**Folding multi-rotor crop-spraying drone, 10 litres**

**Who and why**
- Farms and contractors with small, wet or steep fields that tractors can't enter. They buy through our dealers, who train, repair and stock spares.

**Goals**
- 10 litres (10 kg) of spray liquid; 10 minutes' hover with a full tank.
- At most 25 kg at take-off: the limit of the buyers' licence class.
- Spray width at least 4 m from 1.5 m above the crop; flow at least 2 L/min.
- Folded by one person without tools, to within 1,050 x 1,050 x 600 mm, for a pickup bed.
- Filler opening at least 75 mm, for pouring from a can.
- Losing one drive must still allow a controlled landing.
- Forward view for the pilot; lights that show which way the aircraft points.
- A dealer can replace a damaged arm and keep the body.

**Must fit**
- Packs that dealers already sell: lithium polymer, 22.2 V, 16 Ah, 57 x 200 x 68 mm, 1.95 kg, with female AS150 plugs.
- Standard 110-degree flat-fan spray tips.
- Optional terrain radar, looking forward and down: three pairs of M4 threads, 42, 60 and 60 mm apart, in rows 32 and 24 mm from each other.

**Environment**
- Spray mist, fertiliser, sun, dust, and rinsing after each day's work.

**Volume and cost**
- 2,000 a year.
- Works cost at most EUR 2,400 without packs. Tooling has to pay back within two years.

**Shop and suppliers**
- We assemble, wire and flight-test, and have lathes, mills and a router. Regular suppliers do sheet metal, welding, casting, forging, extrusion, composites, circuit boards, rubber and foam, and plastics by injection, blow, rotational and vacuum forming.

The designer's answer:

**1. What the brief loads onto each rotor**

I size at the 25 kg limit. Each of six rotors then lifts 25 x 9.81 / 6 = 41 N in hover. Thrust grows with speed squared, so at 6,000 rpm against 3,800 in hover it is 2.5 times that, 102 N.

Four rotors would be cheaper, but losing one drops the aircraft. With six, a failed rotor's opposite idles and four carry on at 1.5 times hover thrust, about 4,650 rpm. Eight would add two drives to a tight cost and mass.

The rotors stand 702 mm from the centre, and so 702 mm from each other. Propellers of 610 mm leave 92 mm between tips.

**2. Drive without a gearbox**

Hover takes about 3,150 W with the pump running, of which each motor draws 510 W. If 85% reaches the shaft, torque at 3,800 rpm (398 rad/s) is 1.1 N m. The outrunner gives 1.5 N m rated and 3 N m peak; full throttle needs 1.1 x 2.5 = 2.8 N m. At 150 rpm per volt and 44.4 V it would run to 6,660 rpm unloaded, so it drives the propeller directly. Two 698 bearings carry the shaft, and a circlip under the lower one passes the lift into the base.

The speed controller sits under its motor. In the body it would need three phase leads along each arm and would lose the propeller's cooling air. Its die-cast aluminium case takes the heat through a soft pad.

A blade pulls about 2.3 kN at full throttle (45 g, 130 mm out, 6,000 rpm). It turns on a 10 mm steel bush, clamped between a 7 mm hub ear and a 2.5 mm top plate, so that the clamping screw doesn't pinch the blade.

**3. Two packs, in series**

Two of the given packs make 44.4 V and 710 Wh. Ten minutes at 3,150 W takes 525 Wh, 74%. In parallel, at 22.2 V, the main current would double from 71 to 142 A, beyond the AS150's continuous 90 A if one pack had to carry it. In series, pulling either plug also cuts all drives.

**4. Which way the arms fold**

- Folded down, the pod's tip hangs 475 mm below the hinge, and the arms stand only 419 mm above the ground.
- Folded up, it stands almost 900 mm high, against 600 allowed.
- Folded sideways by 115 degrees, each arm lies beside its neighbour. Over the lamp lenses the aircraft then measures about 942 x 927 mm, and 511 mm high.

The price is that the arms must come round together, with the propellers stowed first.

**5. A fold joint without play**

Hover bends the joint by 41 N x 0.425 m = 17 N m. A plain latch with 0.1 mm of play over a 32 mm joint would let the rotor move 1.3 mm. Instead, two half shells form a 1-in-20 cone, and a hand-turned sleeve draws itself up it. So slim a cone locks itself. At its thread relief the sleeve sees about 8 MPa in hover and 20 MPa at full throttle. That is bending alone: the cone's squeeze, the notch, and creep and fatigue of damp nylon have to be worked out before release. It opens in five turns.

Root, knuckle and sleeve are moulded in PA6-GF30. At 12,000 of each a year, machined aluminium would break the cost aim. Only the seats, bores, holes and the sleeve's thread are machined.

The outer arm is carbon tube, 30 x 27 mm. Where it leaves the knuckle, 41 N x 340 mm over its 912 mm³ section modulus gives 15 MPa. The inner stub is a 30 mm rounded-square extrusion, which can't twist in its socket.

**6. One body for six directions**

Six deep side cores at 60 degrees would make an awkward tool. The arm sockets are therefore moulded first and the ribbed body is moulded over them. With the canopy and the flight controller's plate off, and its leads and hose unplugged, an arm comes out after four M3 screws and one threaded root cap, so the body outlives it.

**7. Tank between the legs**

The tank is rotationally moulded HDPE with a 3 mm wall. Blow moulding is quicker, but its tool wouldn't pay back at 2,000 a year, and here brass inserts and bolt tubes can be formed in place. The threaded necks are injection-moulded for accuracy and welded in. The filler is 87 mm wide at its narrowest and lies ahead of the packs. The chin slopes 35 degrees and carries the radar's six inserts.

Four clamps hang the tank on the legs. Because the legs spread downward, the clamps can't slide down without stretching the tank.

The legs are 20 x 1 mm tube. In a 3 g landing each takes 184 N with a lever of at most 147 mm: 27 N m over 270 mm³, or 100 MPa, against about 275 MPa yield.

**8. Spray without a boom**

A boom would add mass and have to fold. Four drop nozzles hang under the side and rear pods, so the aircraft flies away from its spray. Their outer span is 1.4 m. Four 015 tips pass about 0.59 L/min each at 3 bar, 2.4 L/min in all; the pump gives 5.

**9. Leads and hoses**

- Main leads are 6 AWG silicone, through gripping grommets to M5 terminals.
- Arm leads run inside the arms, away from spray. The full fold needs about 675 mm of the 678 mm between grommets; the slack lies in waves in the tube.
- Clear 8 mm hoses run outside, where a blockage shows.

**Making**

- Injection moulding: body, fold parts, leg fittings, canopy (ASA, for sun), lenses, blades, caps and clips.
- Extrusion, sawn and machined: stubs and pod clamps. Legs, skids and drop rods are sawn from tube.
- Turning and milling: motor bases, bells, shafts, hubs.
- Stamping for pod floors and hub plates (12,000 a year); laser cutting for battery and pump plates (2,000).
- Die cutting for foam and flat seals; moulded silicone for most grommets.
- Bought: motor sets, bearings, carbon tubes, pump, flow meter, push-in fittings, nozzles, camera, avionics.

**Assembly and service**

1. Fit camera, tail lamp, distribution board, legs, main leads and skids to the body.
2. Build each motor and pod on the bench, then the arm; push it home and screw it.
3. Plumb the tank, hang it, and tighten the leg clamps last, once it has set their angle.
4. Close the bottom cover; add nozzles, avionics, canopy and propellers.
5. Slide the packs in from behind and strap them.

**Check against the brief**

- 10 litres: to be tested. I estimate 10.2 litres below the filler's deck, and 2% is a thin margin for a rotationally moulded tank; if the first ones hold less, its stern must grow.
- 25 kg: missed with a full tank. The budget was 14.5 kg dry, but pieces and wiring add up to about 16.2 kg, so full weight is 26.2 kg. Within the licence it carries 8.8 litres until 1.2 kg is saved. Body, tank, stubs and pod clamps weigh only about 3 kg together, reckoned from their volumes, so landing gear, motor bases and controller cases have to give up some of it too; how much each can lose and still bear its load must be worked out.
- 10 minutes full: to be tested. The 3,150 W belong to the budgeted 24.5 kg; power grows with mass to the power 1.5, so at 26.2 kg I expect about 3,480 W, 82% of the packs.
- Spray width: to be tested. The fans alone would reach 5.7 m from nozzles at 1.5 m; downwash alters that.
- Flow: to be tested. It is 2.4 L/min if the pump holds 3 bar at the tips; 2 L/min needs 2.2 bar.
- Folded size: met, about 942 x 927 x 511 mm of 1,050 x 1,050 x 600. No tools needed; handling by one person is to be tested, as six arms move together.
- Filler: met, 87 mm at the neck's narrowest against 75.
- Loss of a drive: to be tested. The four rotors need about 1.7 N m, above rated and below peak; how long the windings bear that, against the time to land, isn't worked out yet. As neighbours turn opposite ways, these four can't hold level and heading at once. The flight controller must therefore be set to let the heading go and keep the aircraft level, which is first tried on a tether.
- View and lights: met, with a camera and two headlamps at the nose and a status lamp at the tail. From the side the pilot sees little but the arm lamps, and six of one colour wouldn't show direction, so the two front ones are red and the other four green. All have white LEDs; the lens gives the colour.
- Arm replacement: met, but new leads take their plugs after threading, so the dealer must solder.
- Packs and tips: met. Two packs take 114 x 200 mm of a 132 x 213 mm plate and plug into AS150 pin halves; the nozzles take 110-015 tips. Radar: missed in part. Its threads and a free controller socket are there, but its lead has to be worked out: the plug and supply that the radar takes, and a way from the deck past the filler to the chin.
- Mist and rinsing: to be tested. The motors are open, so their windings are varnished and their bearings have a sealing lip on each side. Dust needs a trial run too.
- Fertiliser and sun: open. Pod clamps and floors, bells, end rings, hubs and hub plates are bare aluminium, which fertiliser attacks, most of all where the clamps touch carbon; they must be anodised. The canopy is ASA, but UV-stabilised grades for tank, lenses and hoses are still to be specified.
- Cost and tooling payback: not costed. Rotational moulding, moulded fold joints and sawn extrusions serve it, but prices of pieces and tools have to be added up against EUR 2,400 and two years before any tool is ordered.

The 3 mm of spare arm lead is the other weak spot, so a gauge marks each lead 678 mm from the pod's grommet, where the arm's grommet has to grip it. If a trial fold takes more than these 678 mm, the lead must be lengthened.

The model below doesn't have the lighter parts, the anodising or the radar's lead yet. Release waits for all three, for the sleeve's strength to be worked out, and for a proven landing on four rotors.

design.py (build123d, millimetres) builds the pieces and their assembly, and ends with product, the parts list, where each made piece names the folder of its shop programs. Its other words: bodies: what moves as one, the first standing still; joins: how the copies of a body hold; joints: a tree, each at 0 in the pose drawn; stops: copies that meet at the end of a range; order: each copy with the way it comes from, and how far; show: about six seconds of the product at work; slings: cloth or cord fast to two bodies; carries: the load of its use; yearly: how many are made in a year; spec: the ratings, loads, sizes and flows of such a product; drives: what moves each axis; tools: tool points with their payload; balances: it walks, flies, swims or balances; harnesses: wires and cables with their ends, holds and runs, cut to length. Part 1 of 4:

FILE: design.py
"""Six-rotor crop sprayer with folding arms and a 10 litre tank."""

import functools
import math

from build123d import *


# Layout. Heights count from the plane of the arms; the nose points to -y.
ARM_Z = 419
ARMS = range(6)
ARM_STEP = 60
ROTOR_R = 702
SPRAY_ARMS, SIDE_ARMS, FRONT_ARMS = (0, 1, 2, 3), (0, 3), (4, 5)
PROP_ANGLES = (-15, -65, -60, 8, 41, 42)
DRAFT, FINE_DRAFT, CAST_DRAFT, LEAD_IN = 1, 0.6, 2.5, 0.5
M3_CLEAR, M4_CLEAR, M6_CLEAR = 3.4, 4.5, 6.6
TAPPER_PILOT, TAPPER_CLEAR, TAPPER_GRIP, PILOT_DEPTH = 2.8, 4, 12, 32

# Body
BODY_FACE, BODY_FACE_HALF, BODY_NOTCH, BODY_END, BODY_END_HALF = 156, 36, 143, 160, 30
BODY_TOP, BODY_CHINE, BODY_BOTTOM, BODY_BEVEL = 22, -22, -36, 15
BODY_WALL, DECK, RIB = 2.6, 2, 1.3
LANE, BEVEL_SLOTS = 24, 5  # half the width of the ribbed lane over an arm socket, and the slots under its end
STATIONS = (55, 80, 103, 120, 137)  # the well's wall, then the ring ribs
ROOT_THREAD, ROOT_PITCH, ROOT_THREAD_FROM, ROOT_END = 39, 1.5, 157.5, 170  # M39 x 1.5
COLLET_D, COLLET_L, COLLET_TAPER, COLLET_SLIT, COLLET_FINGER = 35, 4, 0.5, 1.5, 9
ROOT_SCREWS, ROOT_SEAT, ROOT_BOSS_D = (103, 137), 20, 10
TUNNEL_D, TUNNEL_START, SOCKET_SHOULDER, SOCKET_PLAY, SOCKET_WALL, SOCKET_HOLE = 26, 52, 85, 0.05, 2.4, 3.2
STUB_PLAY = 0.15  # a side; the extrusion strays 0.25 across, EN 12020-2
CANOPY_SCREW_R, CANOPY_HOLE, POST_TOP, POST_D = 148, 4.2, 26, 7
COLUMN_R, COLUMN_ANGLES = 52, (30, 150, 210, 330)
POWER_BOARD_TOP, BOARD_T = -30, 1.6
TERMINAL, TERMINAL_X, MAIN_LEAD_Y, LUG_T = (10, 10, 7), 8, 7.5, 2  # M5 screw terminals for the ring lugs of the main leads
TERMINAL_PIN, TERMINAL_HOLE, TERMINAL_SPAN, TERMINAL_FLOOR = 1.6, 1.85, 8.87, 0.5  # three rows of three pins
POD_SOCKET_R, SIGNAL_SOCKET_R, OUTPUT_SOCKET, SUPPLY_SOCKET = 23, 38, (8, 45), (-10, 45)
CABLE_SHAFT_Y, CABLE_SHAFT_D = -70.5, 12
TAIL_Z, TAIL_WINDOW = 9, [(-9, -7), (9, -7), (13, 7), (-13, 7)]
CAMERA_Z, CAMERA_SCREW_X, CAMERA_LAMP_X, CAMERA_WIRE_D = -5, 13, 25, 9
CAMERA, CAMERA_SEAT, SEALING_WASHER_T = (70, 20, 20), 7.5, 0.5
CAMERA_RING, CAMERA_CORD, CAMERA_GROOVE = 10, 1.5, 1.2

# Covers and avionics
CANOPY_RIM, CANOPY_BRIM, CANOPY_WALL, CANOPY_CREASE, SPINE_LEAN = 23, 28, 2, 3, 0.8
CANOPY_ROWS = [(-150, 25, 25), (-135, 35, 40), (-100, 44, 50), (-50, 46, 58), (0, 45, 62),
               (50, 45, 61), (100, 42, 53), (135, 33, 41), (150, 25, 25)]  # y, half width of the spine, crown
# A cheek and two lower panels beside the spine: corners on the brim, each with the rise of the side that starts there, and three points of the top
CANOPY_PANELS = [([(30, -146, 0.35), (103, -104, 1), (110, -33, 1), (30, 11, 9)], [(101, -111, 28), (100, -39, 36), (52, -14, 52)]),
                 ([(40, -50, 9), (107, -50, 1), (107, 33, 1), (40, 85, 9)], [(103, -40, 32), (103, 30, 32), (58, 30, 42)]),
                 ([(35, 30, 9), (92, 30, 1), (74, 121, 1), (35, 130, 9)], [(58, 47, 41), (85, 47, 35), (58, 120, 31)])]
GASKET_T, GASKET_GAP, GASKET_W = 1.5, 1, 4  # closed-cell foam
COVER_FLOOR, COVER_WALL, COVER_SEAT, COVER_RIM = -49.5, 2, -40, BODY_BOTTOM - GASKET_GAP
COVER_SCREW_R, COVER_EARS = 60, ((60, -18), (120, 18), (240, -18), (300, 18))  # side of the well, and place along it
NOTCH_Z, MAIN_NOTCH, MAIN_BORE, PUMP_NOTCH, PUMP_BORE, PUMP_NOTCH_Y = -42.2, 29, 7, 11, 4.2, -4  # the leads leave sideways
PLATE_T, PLATE_SLOTS = 2, ((0, 44), (0, -44))
TAPE_T = 1
CONTROLLER, RECEIVER, POWER_MODULE = (40, 54, 15), (40, 28, 11), (40, 32, 12)
RECEIVER_Y, POWER_MODULE_Y = -108, 106
MAST_R, MAST_FOOT_R, MAST_BASE, MAST_TOP, MAST_D, MAST_BOLT, MAST_SHELF = 168, 182, 31, 61, 8, 22, 5
PUCK_D, PUCK_H = 42, 9

# Arm; places on the hinge count from its pin
STUB, STUB_CORNER, STUB_WALL, STUB_START = 30, 12, 1.5, 88
STUB_RIB, STUB_RIB_W = 3, 5  # the wall where it is tapped
HINGE_R, PIN_Y, FOLD = 277, 25, 115
HINGE_SOCKET, HINGE_STOP, HINGE_WALL, HINGE_SCREWS = 55, 3, 3, (-49, -25)
STUB_L = HINGE_R - HINGE_STOP - STUB_START
LUG_IN, LUG_OUT, LUG_R = 12, 19, 6
LUG_OUTLINE = [(-19, 8), (-0.5, 8), (-0.5, 17), (LUG_R, 21), (LUG_R, 28), (3, 31), (-15, 31), (-19, 27)]
LUG_CORING = [(-17, 9.6), (-2.5, 9.6), (-2.5, 14.6), (-17, 14.6)]
HINGE_PIN_BORE, CLIP_PIN_BORE = 5.1, 3.2
LUG_POCKETS = [[(-17, 25), (-6.5, 25.5), (-6, 29), (-14, 29)], [(-17, 17.5), (-15, 17.5), (-6.5, 22), (-7, 23.5), (-17, 23)],
               [(-11, 17.5), (-2.5, 17.5), (-2.5, 19), (-5, 20.5)]]
BARREL_D, BARREL_BORE, TONGUE, SCARF, KNUCKLE_END = 34, 29, 32, 2, 85
CONE_D, CONE_TAPER = 37.2, 1 / 20  # over both half shells, at the pin; so slim a cone locks itself
ROOT_COLLAR, KNUCKLE_COLLAR, KNUCKLE_WEB = 41, 40, 6
KNUCKLE_NOSE = 33.6  # as moulded; the small end of the sleeve's bore slides over it
LOCK_THREAD, LOCK_PITCH, LOCK_FROM, LOCK_TURNS, LOCK_CREST, LOCK_FLANK, LOCK_PLAY = 39, 5, 11, 3, 1.8, 15, 0.15
SLEEVE_FROM, SLEEVE_L, SLEEVE_D, SLEEVE_TRAVEL = 9, 54, 42.6, 25  # tight on the cone with 3 to spare before the collars
SLEEVE_RELIEF, SLEEVE_CHAMFER = (17, 25), 1.4
CAP_D, CAP_L, CAP_DEPTH, CAP_MOUTH = 45, 14, 11, 1.5
CLIP_PIVOT, CLIP_REACH, CLIP_STOWED, CLIP_SWING, CLIP_W, CLIP_OUT = (-5, -25), 49.5, -125, [-53, 115], 9, 15
CLIP_JAW, CLIP_MOUTH = 3.8, 25.5  # lets go at about 45 N, three times what the folded arm weighs on it
TUBE_D, TUBE_BORE, TUBE_FROM, TUBE_PAST = 30, 27, 35, 12
TUBE_L = ROTOR_R + TUBE_PAST - HINGE_R - TUBE_FROM
TUBE_SEAT = TUBE_D + 0.2  # leaves a line of epoxy
RIVET_X, RIVET_D, RIVET_HEAD, RIVET_SUNK = 50, 3.2, 6, 0.4  # under the sleeve
HOSE_D, HOSE_DROP, STUB_CLIP_R, ARM_CLIP_R = 8, 26, 208, 490
BAND_T, BAND_W, BAND_BOLT = 1.8, 8, 4.5
GRIP_D, GRIP_BORE, GRIP_T = 27, 8, 5  # the grommet that grips the arm lead at the stub's end
GRIP_R = STUB_START - GRIP_T / 2

# Pod; places count from the motor's axis
CLAMP_FROM, CLAMP_TO, CLAMP_D, CLAMP_BORE, CLAMP_SLIT = -33, 35, 34, TUBE_D + 0.1, 2
SADDLE_HALF, SADDLE_TOP = 13, 18.5
FOOT_Z, FOOT_HALF, FOOT_L = -24, 14, 44
CLAMP_SCREWS, CLAMP_SCREW_Z = (-16, 0), -19.5
RELIEF_X, RELIEF_W, RELIEF_Y = (-15, 18), 2.5, 14.5
SADDLE_SCREWS = [(x, y) for x in (-26, 3) for y in (-10, 10)]
WIRE_PORT_X, WIRE_PORT_D, SADDLE_PORT_D = 21, 18, 22
ARM_LEAD_X, LAMP_LEAD_X, LAMP_LEAD_BORE = 19.5, 26.5, 2  # through the pod's grommet
CASE_FROM, CASE_TO, CASE_W, CASE_CORNER = -62, 35, 48, 8
FLOOR_T, CASE_TOP, CASE_WALL, CASE_ROOF = 2, 42, 1.6, 2.5
FLOOR_TOP = SADDLE_TOP + FLOOR_T
CASE_BASE, CASE_FOOT_D = FLOOR_TOP + GASKET_GAP, 5  # four feet stand on the floor, and the rim squeezes a gasket
CASE_SCREWS = [(x, y) for x in (-51, 24) for y in (-20, 20)]
ESC_BACK, ESC_BLIND_SCREW, ESC_COVERED_SCREWS = 36.5, (-54, 0), [(0, -16), (0, 16)]  # the motor's base covers two of the holes
ESC_SCREWS = [ESC_BLIND_SCREW, *ESC_COVERED_SCREWS]
ESC_BOSS_D, ESC_BOSS_DRAFT, ESC_PIP, ESC_TAP, ESC_DRILL = 6, 6, 3, 5, 6.5  # the third ends blind in a pip, so that the roof is tight
ESC_LEADS, ESC_LEAD_HOLE, PHASE_HOLE = [(18.6, 0), (25, 0)], 2.8, 2.3
PHASE_X, PHASE_PITCH, PHASE_SLOT, PHASE_WIRE_D, PHASE_SEAL_T, PHASE_SQUEEZE = -25, 5, (20, 8), 3.7, 3, 1.6
PAD, PAD_X = (19, 34, 4), -40  # squeezed to 3
LENS_D, LENS_L, LENS_SPIGOT, LAMP_BOARD_D, LAMP_SEAT = 32, 15, 3, 25, 6
LENS_TONGUE_TOP = 8  # over the tube's axis; the leads come down between the tongue's edges

# Motor: 6215 outrunner on two 698 bearings, inside
MOTOR_D, MOTOR_FLANGE, MOTOR_BOSS_D, MOTOR_PCD = 75, 2.5, 40, 32
MOTOR_VENTS, MOTOR_VENT_R, MOTOR_VENT_D = (-120, -80, -40, 0, 40, 80, 120), 28, 12
STATOR_D, STATOR_H, STATOR_BORE, STATOR_Z, STATOR_SLOTS = 62, 15, 25, 47.5, 24
BEARING_BORE, BEARING_D, BEARING_W, BEARING_Z = 8, 19, 6, (45, 56.5)
MAGNET_BORE, POLES = 63, 28
RING_BORE, RING_D, RING_Z, RING_H = 69, 73, 46.5, 18
END_RING_T, BELL_BORE = 1.5, 64
BELL_RIM, BELL_TOP, BELL_FLAT_D, BELL_CEILING = 68, 72, 28, 66
BELL_GROOVE_Z, BELL_GROOVE_W, BELL_GROOVE_D = 65.4, 0.8, 74
BELL_WINDOWS, BELL_WINDOW_R, BELL_WINDOW_D = 6, 23, 16
SHAFT_END, SHAFT_HEAD_D, SHAFT_HEAD_H = 42.7, 10, 3
HUB_PCD, HUB_W, HUB_EAR, HUB_EAR_D, HUB_BLOCK, HUB_PLATE_T = 20, 22, 7, 17, 20, 2.5
BLADE_PIVOT, BLADE_ROOT_D, BLADE_ROOT_T, BLADE_PITCH = 26, 31, 6, 203  # 24 x 8 inch
BLADE_PIN, BLADE_THREAD, SHIM_T = 10, 5, 0.5  # a blade pulls 2.3 kN at full throttle, on a steel bush that is clamped between hub and plate
WAVE_D, WAVE_T, WAVE_GAP = 16, 0.2, 1  # 1.5 high when free
HUB_H = HUB_EAR + WAVE_GAP + BLADE_ROOT_T + 2 * SHIM_T
BLADE_Z = BELL_TOP + HUB_EAR + WAVE_GAP + SHIM_T + BLADE_ROOT_T / 2
BLADE_ROWS = [(4, 13.5, -13.5, 5.8, 0), (18, 13.5, -14, 5.8, 0.1), (38, 15.5, -20.5, 5.3, 0.6), (62, 20, -31, 4.6, 1), (95, 21, -31, 4.2, 1),
              (140, 19, -27, 3.6, 1), (185, 16, -22, 3, 1), (230, 12, -18, 2.4, 1), (260, 8, -15, 1.9, 1),
              (279, 1, -11, 1.4, 1)]  # from the pivot: leading edge, trailing edge, thickness, share of the pitch angle
BLADE_EDGE = 0.9

# Drop nozzle
ROD_D, ROD_BORE, ROD_TOP, ROD_END = 13, 9, -28, -156
NOZZLE_THREAD, NOZZLE_PITCH, NOZZLE_STUD = 10, 1, 10  # M10 x 1
ROD_PORT_Z, ROD_PORT_L, ROD_PORT_W = -79, 20, 6.4
ROD_FLANGE_D, ROD_FLANGE_T, ROD_ROOT_L, ROD_PCD = 29, 4, 37, 22.5
VALVE_Z, NOZZLE_CAP_Z, NOZZLE_SEAT, NOZZLE_TIP, TIP_D = -173, -188, -197, -208, 10
VALVE_ANGLES = (180, 270, 270, 180)
REDUCER_AT, REDUCER_LEAN, REDUCER_HALF = (-40, 0, -42), 45, 13

# Landing gear: 20 x 420 legs and 20 x 500 skids
LEG_D, LEG_WALL, LEG_L, LEG_START, SKID_L = 20, 1, 420, 11.2, 500
LEG_BORE = LEG_D + 0.1
SKID_X, SKID_Z, TEE_Y, SPLAY, RAKE = 217, -406, 80, 21, 6
SKID_SLEEVE_D, SKID_SLEEVE_BORE, SKID_SLEEVE_L = 26, 19.5, 145
FITTING_D, FITTING_PAD, TEE_L, TEE_H, TEE_BOLT = 25, 15, 44, 44, 30
SOCKET_L, SOCKET_BOLT, SOCKET_FLANGE = 46, 34, 4
SOCKET_OUTLINE = [(-18, -20), (-14, -24), (16, -27), (26, -27), (30, -23), (30, 23), (26, 27), (16, 27), (-14, 24), (-18, 20)]
SOCKET_SCREWS = [(u, side * v) for u, v in ((-12, 18), (24, 22)) for side in (-1, 1)]
COLLAR_H, COLLAR_SLIT, COLLAR_EAR, COLLAR_BOLT = 16, 2, 5, 16.5
TANK_CLAMP_Z, TANK_TAB, TANK_TAB_T = -203, 23, 4.5
HOLDER_Z, HOLDER_REACH, HOLDER_WALL, HOLDER_L = -96, 22, 2.2, 14
AS150, AS150_POCKET, AS150_PITCH = (15, 30, 28), (12.2, 14, 25.2), 13
LEG_CLIP_Z, LEG_CLIP_REACH, LEG_CLIP_EYE, AERIAL_Z = -130, 25, 14, -92

# Tank
TANK_WALL, TANK_ROUND = 3, 9
TANK_TOP, TANK_LEDGE, TANK_NOTCH, TANK_KEEL, TANK_TRAY = -146, -218, -248, -296, -178
TANK_HALF, TANK_SHOULDER_Y = 139, -126
TANK_HAUNCH_Y, TANK_STERN_Y = 204, 240  # 10 litres stand under the deck, so all air finds the filler
NOSE_Y, NOSE_R, NOSE_DECK, NOSE_CREASE, NOSE_ROOT_Y = -208, 58, -164, -184, -172
CHIN, CHIN_SLOPE = (0, -266, -194), 35
CHIN_STEP_Y, CHIN_STEP = -208, 5
NECK_PITCH, NECK_DEPTH, NECK_PLAY, NECK_CREST, NECK_FLANK = 4, 2, 0.45, 1.2, 15  # trapezoidal thread of both necks
NECK_FLANGE, NECK_BRIM, NECK_SPIGOT, CAP_RELIEF = 1.5, 1.2, 2.5, 4.5
FILLER_D, FILLER_THREAD_Z, FILLER_TURNS, FILLER_TOP, FILLER_BORE = 100, -150, 3, -135, 88
NECK_BAND_H, NECK_BAND_T, NECK_BAND_BOLT, NECK_BAND_SLOT = 8, 3.2, 55.5, (28, 3.2)
FILLER_CAP_D, FILLER_CAP_H, CAP_WALL = 106, 21, 2.5
LINER_T, LINER_SQUEEZE, SEAL_T, SEAL_SQUEEZE, STRAINER_RIM = 2.5, 0.8, 2.5, 0.5, 28.5
VENT_D, TETHER_T = 10, 1.5
OUTLET_Y, SUMP_Z, OUTLET_D, OUTLET_THREAD_Z, OUTLET_TURNS, OUTLET_END, OUTLET_BORE = -52, -300.5, 40, -312, 2, -315.5, 26
OUTLET_CAP_D, OUTLET_CAP_H, OUTLET_CAP_FLOOR = 46, 23, 3.5
PORT_D, PORT_PITCH, PORT_DRILL, PORT_L = 13.16, 1.337, 11.8, 8  # G1/4
RADAR_SEAT = [(21, -191), (30, -165), (30, -145)]
SHOULDER_INSERTS = [(x, y) for x in (-87, 87) for y in (-70, 110)]
BROW_Y, BROW_RISE, BROW_INSERT = -128, 1.1, (40, -137)
PUMP_INSERTS = [(x, y) for x in (-34, 34) for y in (36, 124)]
TRAY_SCREWS, TRAY_KNOB = [(-30, -91), (30, -91)], (0, 148)
INSERT_D, INSERT_L, TANK_SCREW_CLEAR, KNOB_SLOT = 6, 8, 5.5, 11  # wide holes and a slot take up the scatter of the tank's shrinkage
TRAY_W, TRAY_FROM, TRAY_TO, TRAY_TONGUE, SHEET_T = 132, -97, 116, 160, 2
PACK, PACK_Y, PACK_PAD = (57, 200, 68), 15, 2
STRAP_W, STRAP_T, STRAP_SLOTS, STRAP_STEP = 25, 1.2, (52, 59), 66
STRAPS = (PACK_Y - STRAP_STEP, PACK_Y + STRAP_STEP)

# Plumbing under the tank
OUTLET_SEAT = OUTLET_END - SEAL_T + SEAL_SQUEEZE - PORT_L
PIPE_Z, PIPE_X, PORT_Y = OUTLET_SEAT - 17.5, 80, 58
ELBOW_D, ELBOW_REACH, PUSH_IN = 21, 30, 23  # push-in fittings for 12 mm tube
TEE_REACH, TEE_PUSH_IN = 20, 14
MAIN_TEE = (-57, 2, PIPE_Z)
PUMP_D, PUMP_Z, PUMP_HEAD, PUMP_END = 46, -325, (40, 78), 140
PUMP_SCREWS, PUMP_PLATE_T = [(x, y) for x in (-29, 29) for y in (84, 104)], 6


# ---------------------------------------------------------------- sketches and features that pieces share

UP, DOWN = (Align.CENTER, Align.CENTER, Align.MIN), (Align.CENTER, Align.CENTER, Align.MAX)
CUT = Mode.SUBTRACT


def tan(degrees):
    return math.tan(math.radians(degrees))


def spun(point, degrees):
    """A point turned about z."""
    c, s = math.cos(math.radians(degrees)), math.sin(math.radians(degrees))
    return (point[0] * c - point[1] * s, point[0] * s + point[1] * c, *point[2:])


def bolt_circle(diameter):
    return [spun((diameter / 2, 0), 45 + 90 * k) for k in range(4)]


def anticlockwise(points):
    area = sum(a[0] * b[1] - a[1] * b[0] for a, b in zip(points, points[1:] + points[:1]))
    return points if area > 0 else points[::-1]


def inset(points, by):
    """A polygon with each side moved inward."""
    corners, moved = [Vector(*p) for p in anticlockwise(points)], []
    for k, corner in enumerate(corners):
        a, b = (corner - corners[k - 1]).normalized(), (corners[(k + 1) % len(corners)] - corner).normalized()
        shift = Vector(-a.Y - b.Y, a.X + b.X) * (by / (1 + a.dot(b)))
        moved.append((corner.X + shift.X, corner.Y + shift.Y))
    return moved


def level(z):
    return Plane.XY.offset(z)


def facing(at, way, across=None):
    """The place whose z points along way."""
    return Plane(at, x_dir=across, z_dir=way).location


def outline(points, plane=Plane.XY, corner=0):
    with BuildSketch(plane) as sketch:
        Polygon(*anticlockwise(list(points)), align=None)
        if corner:
            fillet(sketch.vertices(), corner)
    return sketch.sketch


def rounded(width, height, corner, plane=Plane.XY, at=(0, 0)):
    with BuildSketch(plane) as sketch:
        with Locations(at):
            RectangleRounded(width, height, corner)
    return sketch.sketch


def rectangle(x0, x1, y0, y1):
    return [(x0, y0), (x1, y0), (x1, y1), (x0, y1)]


def stub_section(x, more=0):
    return rounded(STUB + 2 * more, STUB + 2 * more, STUB_CORNER + more, Plane.YZ.offset(x))


def turned(profile, at=(0, 0, 0), way=(0, 0, 1), mode=Mode.ADD):
    """Revolves a profile of (diameter, height) about the axis through at."""
    frame = Plane(at, z_dir=way)
    section = Plane(at, x_dir=frame.x_dir, z_dir=-frame.y_dir)
    return revolve(outline([(d / 2, h) for d, h in profile], section), Axis(at, way), mode=mode)


def ring(outside, bore, z0, z1, **where):
    return turned([(bore, z0), (outside, z0), (outside, z1), (bore, z1)], **where)


def hole(d, z0, z1, at=(0, 0, 0), way=(0, 0, 1)):
    return ring(d, 0, z0, z1, at=at, way=way, mode=CUT)


def lead_in(d, at, way):
    """A chamfer on the mouth of a bore that runs along way."""
    return turned([(0, -1), (d + 2 * LEAD_IN + 2, -1), (d, LEAD_IN), (0, LEAD_IN)], at, way, CUT)


def peg(d, tip, root, draft=FINE_DRAFT, **where):
    """A round boss or core pin, d across at its tip and wider toward its root."""
    return turned([(0, tip), (d, tip), (d + 2 * abs(tip - root) * tan(draft), root), (0, root)], **where)


def spindle(d, z0, z1, **where):
    """A round boss across a parting at height 0, where it is d across."""
    return turned([(0, z0), (d + 2 * z0 * tan(DRAFT), z0), (d, 0), (d - 2 * z1 * tan(DRAFT), z1), (0, z1)], **where)


def tiers(points, steps, plane=Plane.XY, mode=Mode.ADD):
    """Lofts a polygon through steps of (height, inset)."""
    return loft([outline(inset(points, by), plane.offset(z)) for z, by in steps], ruled=True, mode=mode)


def slab(points, half, plane=Plane.XY):
    """A polygon raised to both sides of a parting plane, with draft."""
    return tiers(points, [(-half, half * tan(DRAFT)), (0, 0), (half, half * tan(DRAFT))], plane)


def thread_turn(root_d, crest_d, pitch, crest_w, flank, z, turn=1, draft=0):
    """A turn of a coarse trapezoidal thread round z, starting on the +x side."""
    root, crest, narrow = root_d / 2, crest_d / 2, crest_w / 2
    wide, lean = narrow + abs(crest - root) * tan(flank), narrow * tan(draft)
    with BuildPart() as ridge:
        with BuildLine() as helix:
            Helix(pitch, turn * pitch, root + 0.5, (0, 0, z))
        sweep(outline([(root, z - wide), (crest + lean, z - narrow), (crest - lean, z + narrow), (root, z + wide)], Plane.XZ), helix.line, is_frenet=True)
    return ridge.part


def grip_ribs(count, d, height, width, z0, z1):
    """Finger ribs round a cap; they narrow from z0 to z1."""
    rib = tiers(rectangle(d / 2 - 1.4, d / 2 + height, -width / 2, width / 2), [(z0, 0), (z1, abs(z1 - z0) * tan(FINE_DRAFT))], mode=Mode.PRIVATE)
    with PolarLocations(0, count):
        add(rib)


# ---------------------------------------------------------------- places that several pieces share

LEG_SIGNS = ((1, 1), (-1, 1), (-1, -1), (1, -1))  # rear right, rear left, front left, front right
LEG_TILT = math.degrees(math.atan(math.hypot(tan(SPLAY), tan(RAKE))))
LEG_UP = Vector(-tan(LEG_TILT), 0, 1).normalized()  # in the leg's own upright plane
LEG_OUT = Vector(LEG_UP.Z, 0, -LEG_UP.X)


def leg_way(k):
    sx, sy = LEG_SIGNS[k]
    return Vector(-sx * tan(SPLAY), -sy * tan(RAKE), 1).normalized()


def leg_point(k, z):
    sx, sy = LEG_SIGNS[k]
    return Vector(sx * SKID_X, sy * TEE_Y, SKID_Z) + leg_way(k) * ((z - SKID_Z) / leg_way(k).Z)


def leg_level(k, z):
    """On a leg's axis at a height: z upright, x outward in the leg's plane."""
    return facing(leg_point(k, z), (0, 0, 1), (-leg_way(k).X, -leg_way(k).Y, 0))


def leg_along(k, z):
    """On a leg's axis at a height: z up the leg, x outward and square to the skid."""
    return facing(leg_point(k, z), leg_way(k), (LEG_SIGNS[k][0], 0, tan(SPLAY)))


TEE_LEAN = math.degrees(math.asin(-leg_way(0).Y))
TEE_BRANCH = Vector(spun((0, 1, 0), TEE_LEAN))
SOCKET_BOLT_WAY = (leg_along(0, BODY_BOTTOM).inverse() * leg_level(0, BODY_BOTTOM) * Pos(0, 1, 0)).position
LEG_BOLTS = (TEE_BOLT - LEG_START, (BODY_BOTTOM - SKID_Z) / LEG_UP.Z - SOCKET_BOLT - LEG_START)
LEG_BOSSES = [tuple((leg_level(k, BODY_BOTTOM) * Pos(p)).position)[:2] for k in range(4) for p in SOCKET_SCREWS]
TANK_BOLTS = [tuple((leg_level(k, TANK_CLAMP_Z) * Pos(-TANK_TAB, 0)).position)[:2] for k in range(4)]
COLUMNS = [spun((COLUMN_R, 0), angle) for angle in COLUMN_ANGLES]
WELL = [spun((STATIONS[0], y), ARM_STEP * k) for k in ARMS for y in (-LANE, LANE)]
COVER_SCREWS = [spun((COVER_SCREW_R, y), angle) for angle, y in COVER_EARS]
MAIN_NOTCHES = [Rot(Z=angle) * Pos(STATIONS[0] - 0.5, 0, NOTCH_Z) for angle in (0, 180)]  # in the middle of the cover's wall, x outward
PUMP_NOTCH_AT = Rot(Z=ARM_STEP) * MAIN_NOTCHES[0] * Pos(0, PUMP_NOTCH_Y, 0)
COVER_NOTCHES = [*((place, MAIN_NOTCH) for place in MAIN_NOTCHES), (PUMP_NOTCH_AT, PUMP_NOTCH)]
TERMINALS = [(side * TERMINAL_X, row * MAIN_LEAD_Y) for side in (1, -1) for row in (1, -1)]
TERMINAL_NETS = ("VBAT", "MID", "GND", "MID")
END_SECTORS = (1, 4)  # tail and nose; a sector follows the arm of its number
CHIN_OUT, BROW_OUT = Vector(0, -tan(CHIN_SLOPE), -1).normalized(), Vector(0, -1, BROW_RISE).normalized()
TANK_INSERTS = ([((side * x, y, CHIN[2] - (y - CHIN[1]) * tan(CHIN_SLOPE)), tuple(CHIN_OUT)) for x, y in RADAR_SEAT for side in (-1, 1)]
                + [((*p, TANK_KEEL), (0, 0, -1)) for p in PUMP_INSERTS]
                + [((*p, TANK_TRAY), (0, 0, 1)) for p in (*TRAY_SCREWS, TRAY_KNOB)]
                + [((*p, TANK_TOP), (0, 0, 1)) for p in SHOULDER_INSERTS]
                + [((side * BROW_INSERT[0], BROW_INSERT[1], TANK_TOP + (BROW_INSERT[1] - BROW_Y) / BROW_RISE), tuple(BROW_OUT)) for side in (-1, 1)])


def sector_rim(k):
    """The body's outline from one arm's face to the next, in the first arm's frame."""
    middle = [(BODY_END, -BODY_END_HALF), (BODY_END, BODY_END_HALF)] if k in END_SECTORS else [(BODY_NOTCH, 0)]
    return [(BODY_FACE, BODY_FACE_HALF), *(spun(p, ARM_STEP / 2) for p in middle), spun((BODY_FACE, -BODY_FACE_HALF), ARM_STEP)]


BODY_OUTLINE = [spun(p, ARM_STEP * k) for k in ARMS for p in sector_rim(k)]
TAIL = Plane((0, BODY_END - TAIL_Z * tan(DRAFT), TAIL_Z), x_dir=(-1, 0, 0), z_dir=(0, 1, tan(DRAFT)))
NOSE = Plane((0, -BODY_END - CAMERA_Z * tan(DRAFT), CAMERA_Z), x_dir=(1, 0, 0), z_dir=(0, -1, -tan(DRAFT)))


# ---------------------------------------------------------------- body and covers

def body_skin(less=0, above=0):
    with BuildPart() as skin:
        chine, slant = -BODY_CHINE * tan(DRAFT), less * tan(22.5)
        tiers(BODY_OUTLINE, [(BODY_BOTTOM + less, BODY_BEVEL + slant), (BODY_CHINE + slant, chine + less), (0, less), (BODY_TOP + above, BODY_TOP * tan(DRAFT) + less)])
    return skin.part


def cell(points, mouth, floor):
    """The room between ribs, open at the height mouth."""
    with BuildPart() as room:
        tiers(points, [(mouth, RIB / 2), (floor, RIB / 2 + abs(mouth - floor) * tan(FINE_DRAFT))])
    return room.part


def lane_cells():
    """The cells over and under one arm's socket."""
    thick = BODY_WALL - RIB / 2
    stations = [*STATIONS, BODY_FACE - thick]
    with BuildPart() as cells:
        for x0, x1 in zip(stations, stations[1:]):
            for y0, y1 in ((-LANE, 0), (0, LANE)):
                add(cell(rectangle(x0, x1, y0, y1), BODY_TOP, DECK / 2))
                if x1 in STATIONS:
                    add(cell(rectangle(x0, x1, y0, y1), BODY_BOTTOM, -DECK / 2))
        webs = [LANE * (2 * n / BEVEL_SLOTS - 1) for n in range(BEVEL_SLOTS + 1)]
        add([cell(rectangle(*stations[-2:], *pair), BODY_BOTTOM, -DECK / 2) for pair in zip(webs, webs[1:])])
        for x in ROOT_SCREWS:
            for z in (BODY_TOP + 1, BODY_BOTTOM - 1):
                peg(ROOT_BOSS_D, z, math.copysign(10, z), at=(x, 0, 0), mode=CUT)
    return cells.part.solids()


def sector_cells(k):
    """The cells between two lanes, in the frame of the arm before them."""
    edge = [(x, LANE) for x in STATIONS]
    across = lambda p: spun((p[0], -p[1]), ARM_STEP)
    middle = [tuple((a + b) / 2 for a, b in zip(p, across(p))) for p in edge]
    rim = inset([(0, 0), (BODY_FACE, 0), *sector_rim(k), across((BODY_FACE, 0))], BODY_WALL - RIB / 2)[2:-1]
    corner = (rim[0][0], LANE)
    if k not in END_SECTORS:
        middle[-1] = spun((BODY_NOTCH - 19, 0), ARM_STEP / 2)
    whole = lambda a, b: [edge[a], edge[b], across(edge[b]), across(edge[a])]
    pair = lambda points: [points, [across(p) for p in points]]
    halves = lambda *rings: [p for n in rings for p in pair([edge[n], edge[n + 1], middle[n + 1], middle[n]])]
    if k in END_SECTORS:  # a flat deck for a module, cored from below
        cells = [cell(p, BODY_BOTTOM, BODY_TOP - DECK) for p in (whole(0, 1), *halves(1, 2, 3))]
        border = [[edge[-1], corner, *rim, across(corner), across(edge[-1])]]
    else:  # the leg's end stands in the first lower cell
        cells = [cell(p, BODY_TOP, DECK / 2) for p in (whole(0, 1), *halves(1, 2, 3))] + [cell(p, BODY_BOTTOM, -DECK / 2) for p in (whole(0, 2), *halves(2, 3))]
        border = pair([edge[-1], corner, *rim[:2], middle[-1]])
    with BuildPart() as floor:
        tiers(BODY_OUTLINE, [(BODY_BOTTOM + BODY_WALL, BODY_BEVEL + 1), (BODY_CHINE + BODY_WALL + 1.5, 0), (BODY_TOP + 1, 0)])
    return cells + [cell(p, BODY_TOP, BODY_BOTTOM) & (Rot(Z=-ARM_STEP * k) * floor.part) for p in border]


def stub_seat(floor, mouth, moulded=False):
    """The room for a stub's end, along x; as moulded it is drafted and under size, with a lead-in at its mouth."""
    flare = STUB_PLAY + LEAD_IN
    throat = mouth + math.copysign(2 * flare, floor - mouth)
    steps = [(floor, -abs(throat - floor) * tan(FINE_DRAFT)), (throat, 0), (mouth, flare)] if moulded else [(floor, STUB_PLAY), (mouth, STUB_PLAY)]
    with BuildPart() as seat:
        loft([stub_section(*step) for step in steps], ruled=True)
    return seat.part


def arm_socket_skin(play=0):
    with BuildPart() as skin:
        ring(TUNNEL_D + 3 + 2 * play, 0, TUNNEL_START, STUB_START, way=(1, 0, 0))
        extrude(stub_section(SOCKET_SHOULDER, SOCKET_WALL + play), ROOT_THREAD_FROM - SOCKET_SHOULDER)
        ring(ROOT_THREAD + 2 * play, 0, ROOT_THREAD_FROM, ROOT_END, way=(1, 0, 0))
    return skin.part


def collet_slits():
    with BuildPart() as slits:
        for angle in (0, 90):
            tiers([spun(p, angle) for p in rectangle(-21, 21, -COLLET_SLIT / 2, COLLET_SLIT / 2)],
                  [(ROOT_END - COLLET_FINGER, 0), (ROOT_END + 1, -(COLLET_FINGER + 1) * tan(DRAFT))], Plane.YZ)
    return slits.part


def arm_socket_moulding():
    """Its mouth is a collet, which the root cap closes on the stub."""
    wide, foot = COLLET_D + COLLET_TAPER * COLLET_L, ROOT_END - COLLET_L
    with BuildPart() as socket:
        add(arm_socket_skin())
        turned([(COLLET_D, ROOT_END), (wide + 3, ROOT_END), (wide + 3, foot - 1.5), (wide, foot)], way=(1, 0, 0), mode=CUT)
        add(collet_slits(), mode=CUT)
        add(stub_seat(STUB_START, ROOT_END, moulded=True), mode=CUT)
        peg(TUNNEL_D - 1.3, TUNNEL_START, STUB_START, DRAFT, way=(1, 0, 0), mode=CUT)
    return socket.part


def make_arm_socket():  # slides draw only at right angles, so the sockets are moulded first and the body over them
    with BuildPart() as socket:
        add(arm_socket_moulding())
        add(stub_seat(STUB_START, ROOT_END), mode=CUT)
        for x in ROOT_SCREWS:
            hole(SOCKET_HOLE, -STUB, STUB, (x, 0, 0))
    return socket.part


def tail_window(reach=1):
    with BuildPart() as window:
        tiers(TAIL_WINDOW, [(-4, 0), (reach, -(reach + 4) * tan(DRAFT))], Plane(TAIL.origin, TAIL.x_dir, (0, 1, 0)))
    return window.part


@functools.cache
def body_moulding():
    lane, sectors = lane_cells(), {True: sector_cells(END_SECTORS[0]), False: sector_cells(0)}
    with BuildPart() as well:
        for z in (BODY_TOP, BODY_BOTTOM):
            tiers(WELL, [(0, 2), (z, 2 - abs(z) * tan(FINE_DRAFT))])
    with BuildPart() as post:
        peg(POST_D, POST_TOP, 14, at=(CANOPY_SCREW_R, 0, 0))
    with BuildPart() as arm_holes:
        peg(3.92, POST_TOP - 7, POST_TOP, at=(CANOPY_SCREW_R, 0, 0))  # M3 heat-set insert
        for x in ROOT_SCREWS:
            for side in (1, -1):
                peg(6.6, ROOT_SEAT * side, 37 * side, at=(x, 0, 0))
                ring(M3_CLEAR, 0, 10 * side, ROOT_SEAT * side, at=(x, 0, 0))
    with BuildPart() as column:
        spindle(7.6, POWER_BOARD_TOP, BODY_TOP, at=(COLUMN_R, 0, 0))
        tiers(rectangle(COLUMN_R + 2, COLUMN_R + 7, -1.3, 1.3), [(POWER_BOARD_TOP, 0.35), (0, 0), (BODY_TOP, 0.3)])
    with BuildPart() as leg_boss:
        peg(7, BODY_BOTTOM, 0)
    with BuildPart() as cover_boss:
        peg(7, BODY_BOTTOM, 0, at=(COVER_SCREW_R, 0, 0))
        tiers(rectangle(STATIONS[0], COVER_SCREW_R, -1, 1), [(BODY_BOTTOM, 0), (0, -0.4)])
    with BuildPart() as pilot:
        peg(TAPPER_PILOT - 2 * (PILOT_DEPTH - TAPPER_GRIP / 2) * tan(FINE_DRAFT), PILOT_DEPTH, 0)
    with BuildPart() as flutes:  # in the bevel at nose and tail
        chine, keel = BODY_END - 2, BODY_END - BODY_BEVEL + 1.5
        for x in range(-21, 22, 7):
            extrude(outline([(keel, BODY_BOTTOM + 3), (chine, BODY_CHINE), (chine, BODY_BOTTOM), (keel, BODY_BOTTOM)], Plane.YZ.offset(x)), 1.25, both=True)
    with BuildPart() as body:
        add(body_skin())
        add([flutes.part, Rot(Z=180) * flutes.part], mode=CUT)
        add([well.part] + [Rot(Z=ARM_STEP * k) * room for k in ARMS for room in (*lane, *sectors[k in END_SECTORS])], mode=CUT)
        add([Rot(Z=ARM_STEP * k) * post.part for k in ARMS] + [Rot(Z=angle) * column.part for angle in COLUMN_ANGLES] + [Pos(p) * leg_boss.part for p in LEG_BOSSES]
            + [Rot(Z=angle) * Pos(0, y) * cover_boss.part for angle, y in COVER_EARS])
        add([Rot(Z=ARM_STEP * k) * arm_holes.part for k in ARMS] + [tail_window()]
            + [Pos(*p, BODY_BOTTOM) * pilot.part for p in LEG_BOSSES + COVER_SCREWS]
            + [facing((*p, z), (0, 0, way)) * pilot.part for p in COLUMNS for z, way in ((POWER_BOARD_TOP, 1), (BODY_TOP, -1))], mode=CUT)
    return body.part


def make_body():
    with BuildPart() as body:
        add(body_moulding())
        add([Rot(Z=ARM_STEP * k) * arm_socket_skin(SOCKET_PLAY) for k in ARMS], mode=CUT)
        add([ring(d, 0, -1, depth, at=at, way=way, mode=Mode.PRIVATE) for at, way, d, depth in BODY_DRILLED], mode=CUT)
    return body.part


BODY_DRILLED = [((0, CABLE_SHAFT_Y, BODY_TOP), (0, 0, -1), CABLE_SHAFT_D, DECK + 1)] + [
    (tuple(NOSE.from_local_coords((x, 0))), tuple(-NOSE.z_dir), d, BODY_WALL + 2) for x, d in ((-CAMERA_SCREW_X, M3_CLEAR), (CAMERA_SCREW_X, M3_CLEAR), (0, CAMERA_WIRE_D))]


def canopy_dome(less):
    """The raised spine, lofted from nose to tail."""
    sections = []
    for y, spine, crown in CANOPY_ROWS:
        edge = 20 + 0.93 * (crown - 20)
        side = [(x - less / 2, z - less) for x, z in ((spine + SPINE_LEAN * (edge - 14), 14), (spine, edge))]
        with BuildSketch(Plane.XZ.offset(-y + math.copysign(0.5 * less, y) * (abs(y) > 120))) as section:
            with BuildLine():
                Polyline(*side[::-1], *((-x, z) for x, z in side))
                ThreePointArc((-side[-1][0], side[-1][1]), (0, crown - less), side[-1])
            make_face()
        sections.append(section.sketch)
    with BuildPart() as dome:
        loft(sections)
    return dome.part


def canopy_panel(foot, top, less):
    sides = [((x, y, CANOPY_BRIM), Vector(v - y, x - u).normalized() * rise + (0, 0, 1)) for (x, y, rise), (u, v, _) in zip(foot, foot[1:] + foot[:1])]
    return faceted([*sides, facet(*top), ((0, 0, BODY_TOP - 2 * CANOPY_CREASE), (0, 0, -1))], CANOPY_CREASE, less)


@functools.cache
def canopy_skin(less=0):
    panels = [canopy_panel(*panel, less) for panel in CANOPY_PANELS]
    with BuildPart() as skin:
        add([canopy_dome(less), *panels, *(panel.mirror(Plane.YZ) for panel in panels)])
        split(bisect_by=level(CANOPY_BRIM - 1 - less))
        tiers(BODY_OUTLINE, [(8, less - 0.3), (CANOPY_BRIM - 1.5 - 0.4 * less, less + 0.3), (CANOPY_BRIM - less, 1.8 + 0.4 * less)])
        split(bisect_by=level(CANOPY_RIM - less))
    return skin.part


def make_canopy():
    with BuildPart() as canopy:
        add(canopy_skin())
        add(canopy_skin(CANOPY_WALL), mode=CUT)
        with Locations((0, 0, CANOPY_BRIM)), PolarLocations(CANOPY_SCREW_R, len(ARMS)):
            Cylinder(CANOPY_HOLE / 2, 3 * CANOPY_WALL, mode=CUT)  # wide, as canopy and body shrink differently
    return canopy.part


def make_canopy_insert():
    with BuildPart() as insert:
        ring(4, 3, -4, 0)  # at the size of its hole; the knurl, 4.6 across, melts in
    return insert.part


def make_canopy_gasket():
    with BuildPart() as gasket:
        extrude(outline(inset(BODY_OUTLINE, 0.2)), GASKET_T)
        extrude(outline(inset(BODY_OUTLINE, 0.2 + GASKET_W)), GASKET_T, mode=CUT)
    return gasket.part


def notch(width):
    """A tapered gap in the cover's wall, from the rim to the floor."""
    top, floor = COVER_RIM - NOTCH_Z, COVER_FLOOR + COVER_WALL - NOTCH_Z
    return [(-width / 2, top), (1 - width / 2, floor), (width / 2 - 1, floor), (width / 2, top)]


def cover_skin(less=0):
    with BuildPart() as skin:
        tiers(WELL, [(COVER_FLOOR + less, less - 0.4), (COVER_RIM, less - 0.6)])
    return skin.part


def make_bottom_cover():
    """Its rim squeezes a gasket on the well's wall until the four ears land."""
    with BuildPart() as ear:
        extrude(rounded(10, 8, 3.5, level(COVER_RIM), (COVER_SCREW_R - 1, 0)), COVER_SEAT - COVER_RIM, taper=DRAFT)
        peg(6.8, BODY_BOTTOM, COVER_RIM, at=(COVER_SCREW_R, 0, 0))
        hole(TAPPER_CLEAR, COVER_SEAT, BODY_BOTTOM, (COVER_SCREW_R, 0, 0))
    with BuildPart() as cover:
        add([cover_skin()] + [Rot(Z=angle) * Pos(0, y) * ear.part for angle, y in COVER_EARS])
        add(cover_skin(COVER_WALL), mode=CUT)
        for place, width in COVER_NOTCHES:
            extrude(place * outline(notch(width), Plane.YZ), COVER_WALL, both=True, mode=CUT)
    return cover.part


def notch_grommet(width, bore, places):
    """Stays on its leads, along x; the cover's notch wedges it shut on them."""
    section = lambda x, more: outline([(y + math.copysign(more, y), z) for y, z in notch(width)], Plane.YZ.offset(x))
    with BuildPart() as grommet:
        extrude(section(0, 0.4), COVER_WALL / 2, both=True)
        for way in (-1, 1):
            extrude(section(way * COVER_WALL / 2, 1.3), 2, (way, 0, 0))
        for y in places:
            peg(bore, -COVER_WALL / 2 - 2, COVER_WALL / 2 + 2, at=(0, y, 0), way=(1, 0, 0), mode=CUT)
    return grommet.part


def make_cover_grommet():
    return notch_grommet(MAIN_NOTCH, MAIN_BORE, (-MAIN_LEAD_Y, MAIN_LEAD_Y))


def make_pump_grommet():
    return notch_grommet(PUMP_NOTCH, PUMP_BORE, (0,))


def make_cover_gasket():
    with BuildPart() as gasket:
        extrude(outline(inset(WELL, -1.5)), GASKET_T)
        extrude(outline(inset(WELL, GASKET_W - 1.5)), GASKET_T, mode=CUT)
    return gasket.part


POWER_BOARD_OUTLINE = inset(WELL, 2.6)


def make_power_board():
    with BuildPart() as board:
        extrude(outline(POWER_BOARD_OUTLINE), BOARD_T)
        with Locations(*COLUMNS):
            Hole(TAPPER_CLEAR / 2)
        with Locations(*TERMINALS), GridLocations(TERMINAL_SPAN / 2, TERMINAL_SPAN / 2, 3, 3):
            Hole(TERMINAL_HOLE / 2)
    return board.part


def make_controller_plate():
    with BuildPart() as plate:
        extrude(outline(WELL, corner=6), PLATE_T)
        with Locations(*COLUMNS):
            Hole(TAPPER_CLEAR / 2)
        for p in PLATE_SLOTS:
            extrude(rounded(36, 20, 5, at=p), PLATE_T, mode=CUT)
    return plate.part


def make_tail_lens():
    with BuildPart() as lens:
        tiers(TAIL_WINDOW, [(0, -2), (1, -1.97), (2, -1)])
        tiers(TAIL_WINDOW, [(0, 0), (-2.4, 0.05)])
        tiers(TAIL_WINDOW, [(0, 1.5), (-2.4, 1.4)], mode=CUT)
        for x in range(-8, 9, 4):  # flutes
            tiers(rectangle(x - 1.2, x + 1.2, -5.5, 5.5), [(2, 0), (2.5, 0.6)])
    return lens.part


def mast_foot_moulding():
    """Clamps the stub; z runs along the arm and x points down."""
    with BuildPart() as foot:
        loft([rounded(STUB + 2 * wall, STUB + 2 * wall, STUB_CORNER + wall, level(z)) for z, wall in ((-6, 2.9), (0, 3), (6, 2.9))], ruled=True)
        slab(rectangle(-COLLAR_EAR, COLLAR_EAR, 16.5, 26.5), 6)
        for y in (-5.5, 5.5):
            slab(rectangle(-MAST_BASE + 1, -16.5, y - 1.4, y + 1.4), 6)
        tiers(rectangle(-MAST_BASE, -MAST_BASE + MAST_SHELF, -7.5, 7.5), [(MAST_R - MAST_FOOT_R - 6, 0.2), (0, 0), (6, 0.1)])
        steps = [(z, -abs(z) * tan(FINE_DRAFT)) for z in (-7, 0, 7)]
        loft([rounded(STUB - 2 * by, STUB - 2 * by, STUB_CORNER - by, level(z)) for z, by in steps], ruled=True, mode=CUT)
        tiers(rectangle(-COLLAR_SLIT / 2, COLLAR_SLIT / 2, 0, 28), steps, mode=CUT)
    return foot.part


def make_mast_foot():
    with BuildPart() as foot:
        add(mast_foot_moulding())
        hole(M3_CLEAR, -8, 8, (0, MAST_BOLT, 0), (1, 0, 0))
        hole(M3_CLEAR, -MAST_BASE - 1, -MAST_BASE + MAST_SHELF + 1, (0, 0, MAST_R - MAST_FOOT_R), (1, 0, 0))
    return foot.part


MAST_L = MAST_TOP - MAST_BASE + 4  # the last 4 stand in the receiver


def make_mast():
    with BuildPart() as mast:
        Cylinder(MAST_D / 2, MAST_L, align=UP)
        turned([(0, 0), (3, 0), (3, 6), (2.5, 6), (2.5, 8), (0, 8.75)], mode=CUT)
    return mast.part


# ---------------------------------------------------------------- arms

SIDES = ((0, 0, 1), (0, 1, 0), (0, 0, -1), (0, -1, 0))
STUB_HOLES = [(x - STUB_START, way) for x in ROOT_SCREWS for way in SIDES[::2]] + [(HINGE_R + x - STUB_START, way) for x in HINGE_SCREWS for way in SIDES]
HINGE_SEAT = STUB / 2 + HINGE_WALL


def stub_profile():
    """The extrusion: a rounded square with a rib inside each flat."""
    crest, foot = STUB / 2 - STUB_RIB, STUB / 2 - 1
    rib = [(crest, -STUB_RIB_W / 2), (foot, -STUB_RIB_W / 2 - 2), (foot, STUB_RIB_W / 2 + 2), (crest, STUB_RIB_W / 2)]
    with BuildSketch(Plane.YZ) as profile:
        RectangleRounded(STUB, STUB, STUB_CORNER)
        RectangleRounded(STUB - 2 * STUB_WALL, STUB - 2 * STUB_WALL, STUB_CORNER - STUB_WALL, mode=CUT)
        with PolarLocations(0, len(SIDES)):
            Polygon(*rib, align=None)
    return profile.sketch


def make_stub():
    with BuildPart() as stub:
        extrude(stub_profile(), STUB_L)
        for x, way in STUB_HOLES:
            hole(3, 10, STUB, (x, 0, 0), way)
    return stub.part


def root_cap_moulding():
    with BuildPart() as cap:
        turned([(ROOT_THREAD + 1, CAP_MOUTH), (CAP_D, CAP_MOUTH), (CAP_D - 0.4, CAP_L - 1.5), (CAP_D - 3.4, CAP_L), (COLLET_D, CAP_L),
                (COLLET_D + COLLET_TAPER * (CAP_L - CAP_DEPTH), CAP_DEPTH), (ROOT_THREAD - 2.1, CAP_DEPTH), (ROOT_THREAD - 1.8, CAP_MOUTH + 1)])
        grip_ribs(40, CAP_D, 0.6, 1.8, CAP_MOUTH, CAP_L - 2)
    return cap.part


def make_root_cap():
    with BuildPart() as cap:
        add(root_cap_moulding())
        hole(ROOT_THREAD, 0, CAP_DEPTH)
        hole(ROOT_THREAD + 0.3, CAP_DEPTH - 2 * ROOT_PITCH, CAP_DEPTH)  # thread relief
    return cap.part


def scarf(side, reach=30):
    """All that lies on one side of the slanted face on which the hinge's two half shells close."""
    with BuildPart() as block:
        rise = 2 * SCARF / TONGUE
        extrude(outline([(0, SCARF), (TONGUE + 0.3, -SCARF - 0.3 * rise), (TONGUE + 0.3, side * reach), (0, side * reach)]), 25, both=True)
    return block.part


def cone(x):
    """The diameter over the shut half shells, and of the sleeve's bore."""
    return CONE_D - CONE_TAPER * x


def lock_turn(z, play=0, turn=1):
    return thread_turn(BARREL_D, LOCK_THREAD + 2 * play, LOCK_PITCH, LOCK_CREST + 2 * play, LOCK_FLANK, z, turn)


LOCK_AXIS = facing((0, 0, 0), (1, 0, 0), (0, 1, 0))

def hinge_root_moulding():
    with BuildPart() as lug:
        tiers(LUG_OUTLINE, [(LUG_IN - 1, 0), (LUG_OUT, 0.15)])
        split(bisect_by=Plane((0, PIN_Y, LUG_IN), z_dir=(0, -tan(FINE_DRAFT), 1)))
        for pocket in LUG_POCKETS:
            tiers(pocket, [(LUG_OUT, 0), (LUG_IN + 2.6, 0.1)], mode=CUT)
        tiers(LUG_CORING, [(LUG_OUT, 0), (LUG_IN - 1, 0.15)], mode=CUT)
    with BuildPart() as root:
        turned([(0, 0), (2 * HINGE_SEAT - 0.2, 0), (2 * HINGE_SEAT - 0.2, KNUCKLE_WEB - 4), (ROOT_COLLAR, KNUCKLE_WEB - 2), (ROOT_COLLAR, KNUCKLE_WEB), (cone(KNUCKLE_WEB), KNUCKLE_WEB),
                (cone(TONGUE - 0.6), TONGUE - 0.6), (cone(TONGUE) - 1.2, TONGUE), (0, TONGUE)], way=(1, 0, 0))
        add(scarf(1), mode=CUT)
        add([LOCK_AXIS * Rot(Z=108) * lock_turn(LOCK_FROM + (n + 0.3) * LOCK_PITCH, turn=0.4) for n in range(LOCK_TURNS)])
        loft([stub_section(x, more) for x, more in ((-HINGE_SOCKET, HINGE_WALL - 0.8), (0.8 - HINGE_SOCKET, HINGE_WALL), (0, HINGE_WALL))], ruled=True)
        add([lug.part, lug.part.mirror(Plane.XY)])
        spindle(8.6, -LUG_IN, LUG_IN, at=(*CLIP_PIVOT, 0))
        slab(rectangle(CLIP_PIVOT[0] - 1.8, CLIP_PIVOT[0] + 1.8, CLIP_PIVOT[1], -12), LUG_IN - 1)
        for side in (-1, 1):
            peg(11, side * (HINGE_SEAT + 0.8), side * 15, 2, at=(sum(HINGE_SCREWS) / 2, 0, 0))  # seat for an accessory
        add(stub_seat(-HINGE_STOP, -HINGE_SOCKET, moulded=True), mode=CUT)
        turned([(0, -HINGE_STOP), (TUNNEL_D + 1, -HINGE_STOP), (TUNNEL_D + 1.1, -1), (BARREL_BORE, 0), (BARREL_BORE + 0.8, TONGUE), (0, TONGUE)], way=(1, 0, 0), mode=CUT)
        for side in (-1, 1):
            peg(CLIP_PIN_BORE - 0.6, 0, side * LUG_IN, DRAFT, at=(*CLIP_PIVOT, 0), mode=CUT)
            peg(HINGE_PIN_BORE - 0.6, side * (LUG_IN + 1.5), side * LUG_OUT, DRAFT, at=(0, PIN_Y, 0), mode=CUT)
    return root.part


def make_hinge_root():
    with BuildPart() as root:
        add(hinge_root_moulding())
        add(stub_seat(-HINGE_STOP, -HINGE_SOCKET), mode=CUT)
        hole(HINGE_PIN_BORE, -LUG_OUT, LUG_OUT, (0, PIN_Y, 0))
        hole(CLIP_PIN_BORE, -LUG_IN, LUG_IN, (*CLIP_PIVOT, 0))
        for x in HINGE_SCREWS:
            for way in SIDES:
                hole(M3_CLEAR, 10, 20, (x, 0, 0), way)
    return root.part


# The mouth is flared, as the lead lies over it when the arm is folded.
KNUCKLE_BORE = [(BARREL_D - 0.4, 0), (BARREL_BORE + 0.6, 3), (BARREL_BORE - 0.2, TONGUE), (TUBE_BORE, TONGUE + 1.5), (TUBE_BORE - 0.1, TUBE_FROM), (TUBE_SEAT - 1.3, TUBE_FROM),
                (TUBE_SEAT - 0.2, KNUCKLE_END - 1), (TUBE_SEAT + 2 * LEAD_IN, KNUCKLE_END)]
CONE_END = (CONE_D - KNUCKLE_NOSE) / CONE_TAPER
RIVET_TOP, RIVET_HOLE = cone(RIVET_X) / 2 - RIVET_SUNK, RIVET_D + 0.1


def hinge_knuckle_moulding():
    with BuildPart() as knuckle:
        turned([(0, 0.1), (KNUCKLE_COLLAR, 0.1), (KNUCKLE_COLLAR, KNUCKLE_WEB - 0.6), (cone(KNUCKLE_WEB + 0.3), KNUCKLE_WEB + 0.3), (KNUCKLE_NOSE, CONE_END),
                (KNUCKLE_NOSE, KNUCKLE_END - 1.5), (KNUCKLE_NOSE - 0.4, KNUCKLE_END), (0, KNUCKLE_END)], way=(1, 0, 0))
        add(scarf(-1), mode=CUT)
        spindle(11.4, 0.2 - LUG_IN, LUG_IN - 0.2, at=(0, PIN_Y, 0))
        slab([(0.3, 10), (KNUCKLE_WEB, 10), (KNUCKLE_WEB, PIN_Y - 4), (5, PIN_Y + 1.5), (0.3, PIN_Y + 1.5)], LUG_IN - 0.3)
        turned([(0, 0), *KNUCKLE_BORE, (0, KNUCKLE_END)], way=(1, 0, 0), mode=CUT)
        for side in (-1, 1):
            peg(HINGE_PIN_BORE - 0.6, 0, side * LUG_IN, DRAFT, at=(0, PIN_Y, 0), mode=CUT)
    return knuckle.part


def make_hinge_knuckle():
    with BuildPart() as knuckle:
        add(hinge_knuckle_moulding())
        hole(HINGE_PIN_BORE, -LUG_IN, LUG_IN, (0, PIN_Y, 0))
        hole(TUBE_SEAT, TUBE_FROM, KNUCKLE_END, way=(1, 0, 0))
        for way in SIDES[1::2]:
            turned([(0, 0), (RIVET_HOLE, 0), (RIVET_HOLE, RIVET_TOP - (RIVET_HEAD - RIVET_HOLE) / 2), (RIVET_HEAD + 2, RIVET_TOP + 1), (0, RIVET_TOP + 1)], (RIVET_X, 0, 0), way, CUT)
    return knuckle.part


SLEEVE_BORE = [(cone(SLEEVE_FROM + SLEEVE_CHAMFER) + 2 * SLEEVE_CHAMFER, 0), *((cone(SLEEVE_FROM + z), z) for z in (SLEEVE_CHAMFER, SLEEVE_L))]


def lock_sleeve_moulding():
    with BuildPart() as sleeve:
        turned([(cone(SLEEVE_FROM) - 0.8, 0), (SLEEVE_D + 1.2, 0), (SLEEVE_D - 0.6, SLEEVE_L - 15), (SLEEVE_D - 2.6, SLEEVE_L - 8), (SLEEVE_D - 3.6, SLEEVE_L),
                (cone(SLEEVE_FROM + SLEEVE_L) - 0.8, SLEEVE_L)])
        grip_ribs(24, SLEEVE_D, 1.1, 3, 0, SLEEVE_L - 15)
    return sleeve.part


def make_lock_sleeve():
    """Its thread draws it up the cone, so that it squeezes the two half shells together."""
    with BuildPart() as sleeve:
        add(lock_sleeve_moulding())
        turned([(0, 0), *SLEEVE_BORE, (0, SLEEVE_L)], mode=CUT)
        ring(LOCK_THREAD + 0.6, 0, *SLEEVE_RELIEF, mode=CUT)
        for n in range(-1, LOCK_TURNS + 1):
            add(lock_turn(LOCK_FROM - SLEEVE_FROM + n * LOCK_PITCH, LOCK_PLAY), mode=CUT)
    return sleeve.part


def arm_clip_moulding():
    """Swings on its bolt, z, and snaps over the neighbour's folded tube."""
    grip, half, lean = TUBE_D - 0.2, CLIP_W / 2, CLIP_W * tan(DRAFT)
    with BuildPart() as clip:
        spindle(grip + 2 * CLIP_JAW, -half, half, at=(CLIP_REACH, 0, 0), way=(0, 1, 0))
        for way in (-1, 1):
            slab(rectangle(-4.5, CLIP_REACH - 6, way * LUG_IN, way * CLIP_OUT), half, Plane.XZ)
            slab(rectangle(9, CLIP_REACH - 13, way * 3, way * 5), half, Plane.XZ)
            slab([(CLIP_REACH + x, way * z) for x, z in ((6, 13), (14.8, 13.6), (14, 17.6), (4, 17.4))], half, Plane.XZ)  # lead-in lips
        for x in (9, 22):
            slab(rectangle(x - 1.2, x + 1.2, -LUG_IN - 1, LUG_IN + 1), half, Plane.XZ)
        turned([(0, -half), (grip + lean, -half), (grip, 0), (grip + lean, half), (0, half)], (CLIP_REACH, 0, 0), (0, 1, 0), CUT)
        mouth = [(CLIP_REACH + x, CLIP_MOUTH / 2 + flare) for x, flare in ((0, 0), (8, 0), (22, 5))]
        tiers(mouth + [(x, -z) for x, z in mouth[::-1]], [(-half, -lean / 2), (0, 0), (half, -lean / 2)], Plane.XZ, CUT)
    return clip.part


def make_arm_clip():
    with BuildPart() as clip:
        add(arm_clip_moulding())
        hole(CLIP_PIN_BORE, -CLIP_OUT, CLIP_OUT)
    return clip.part
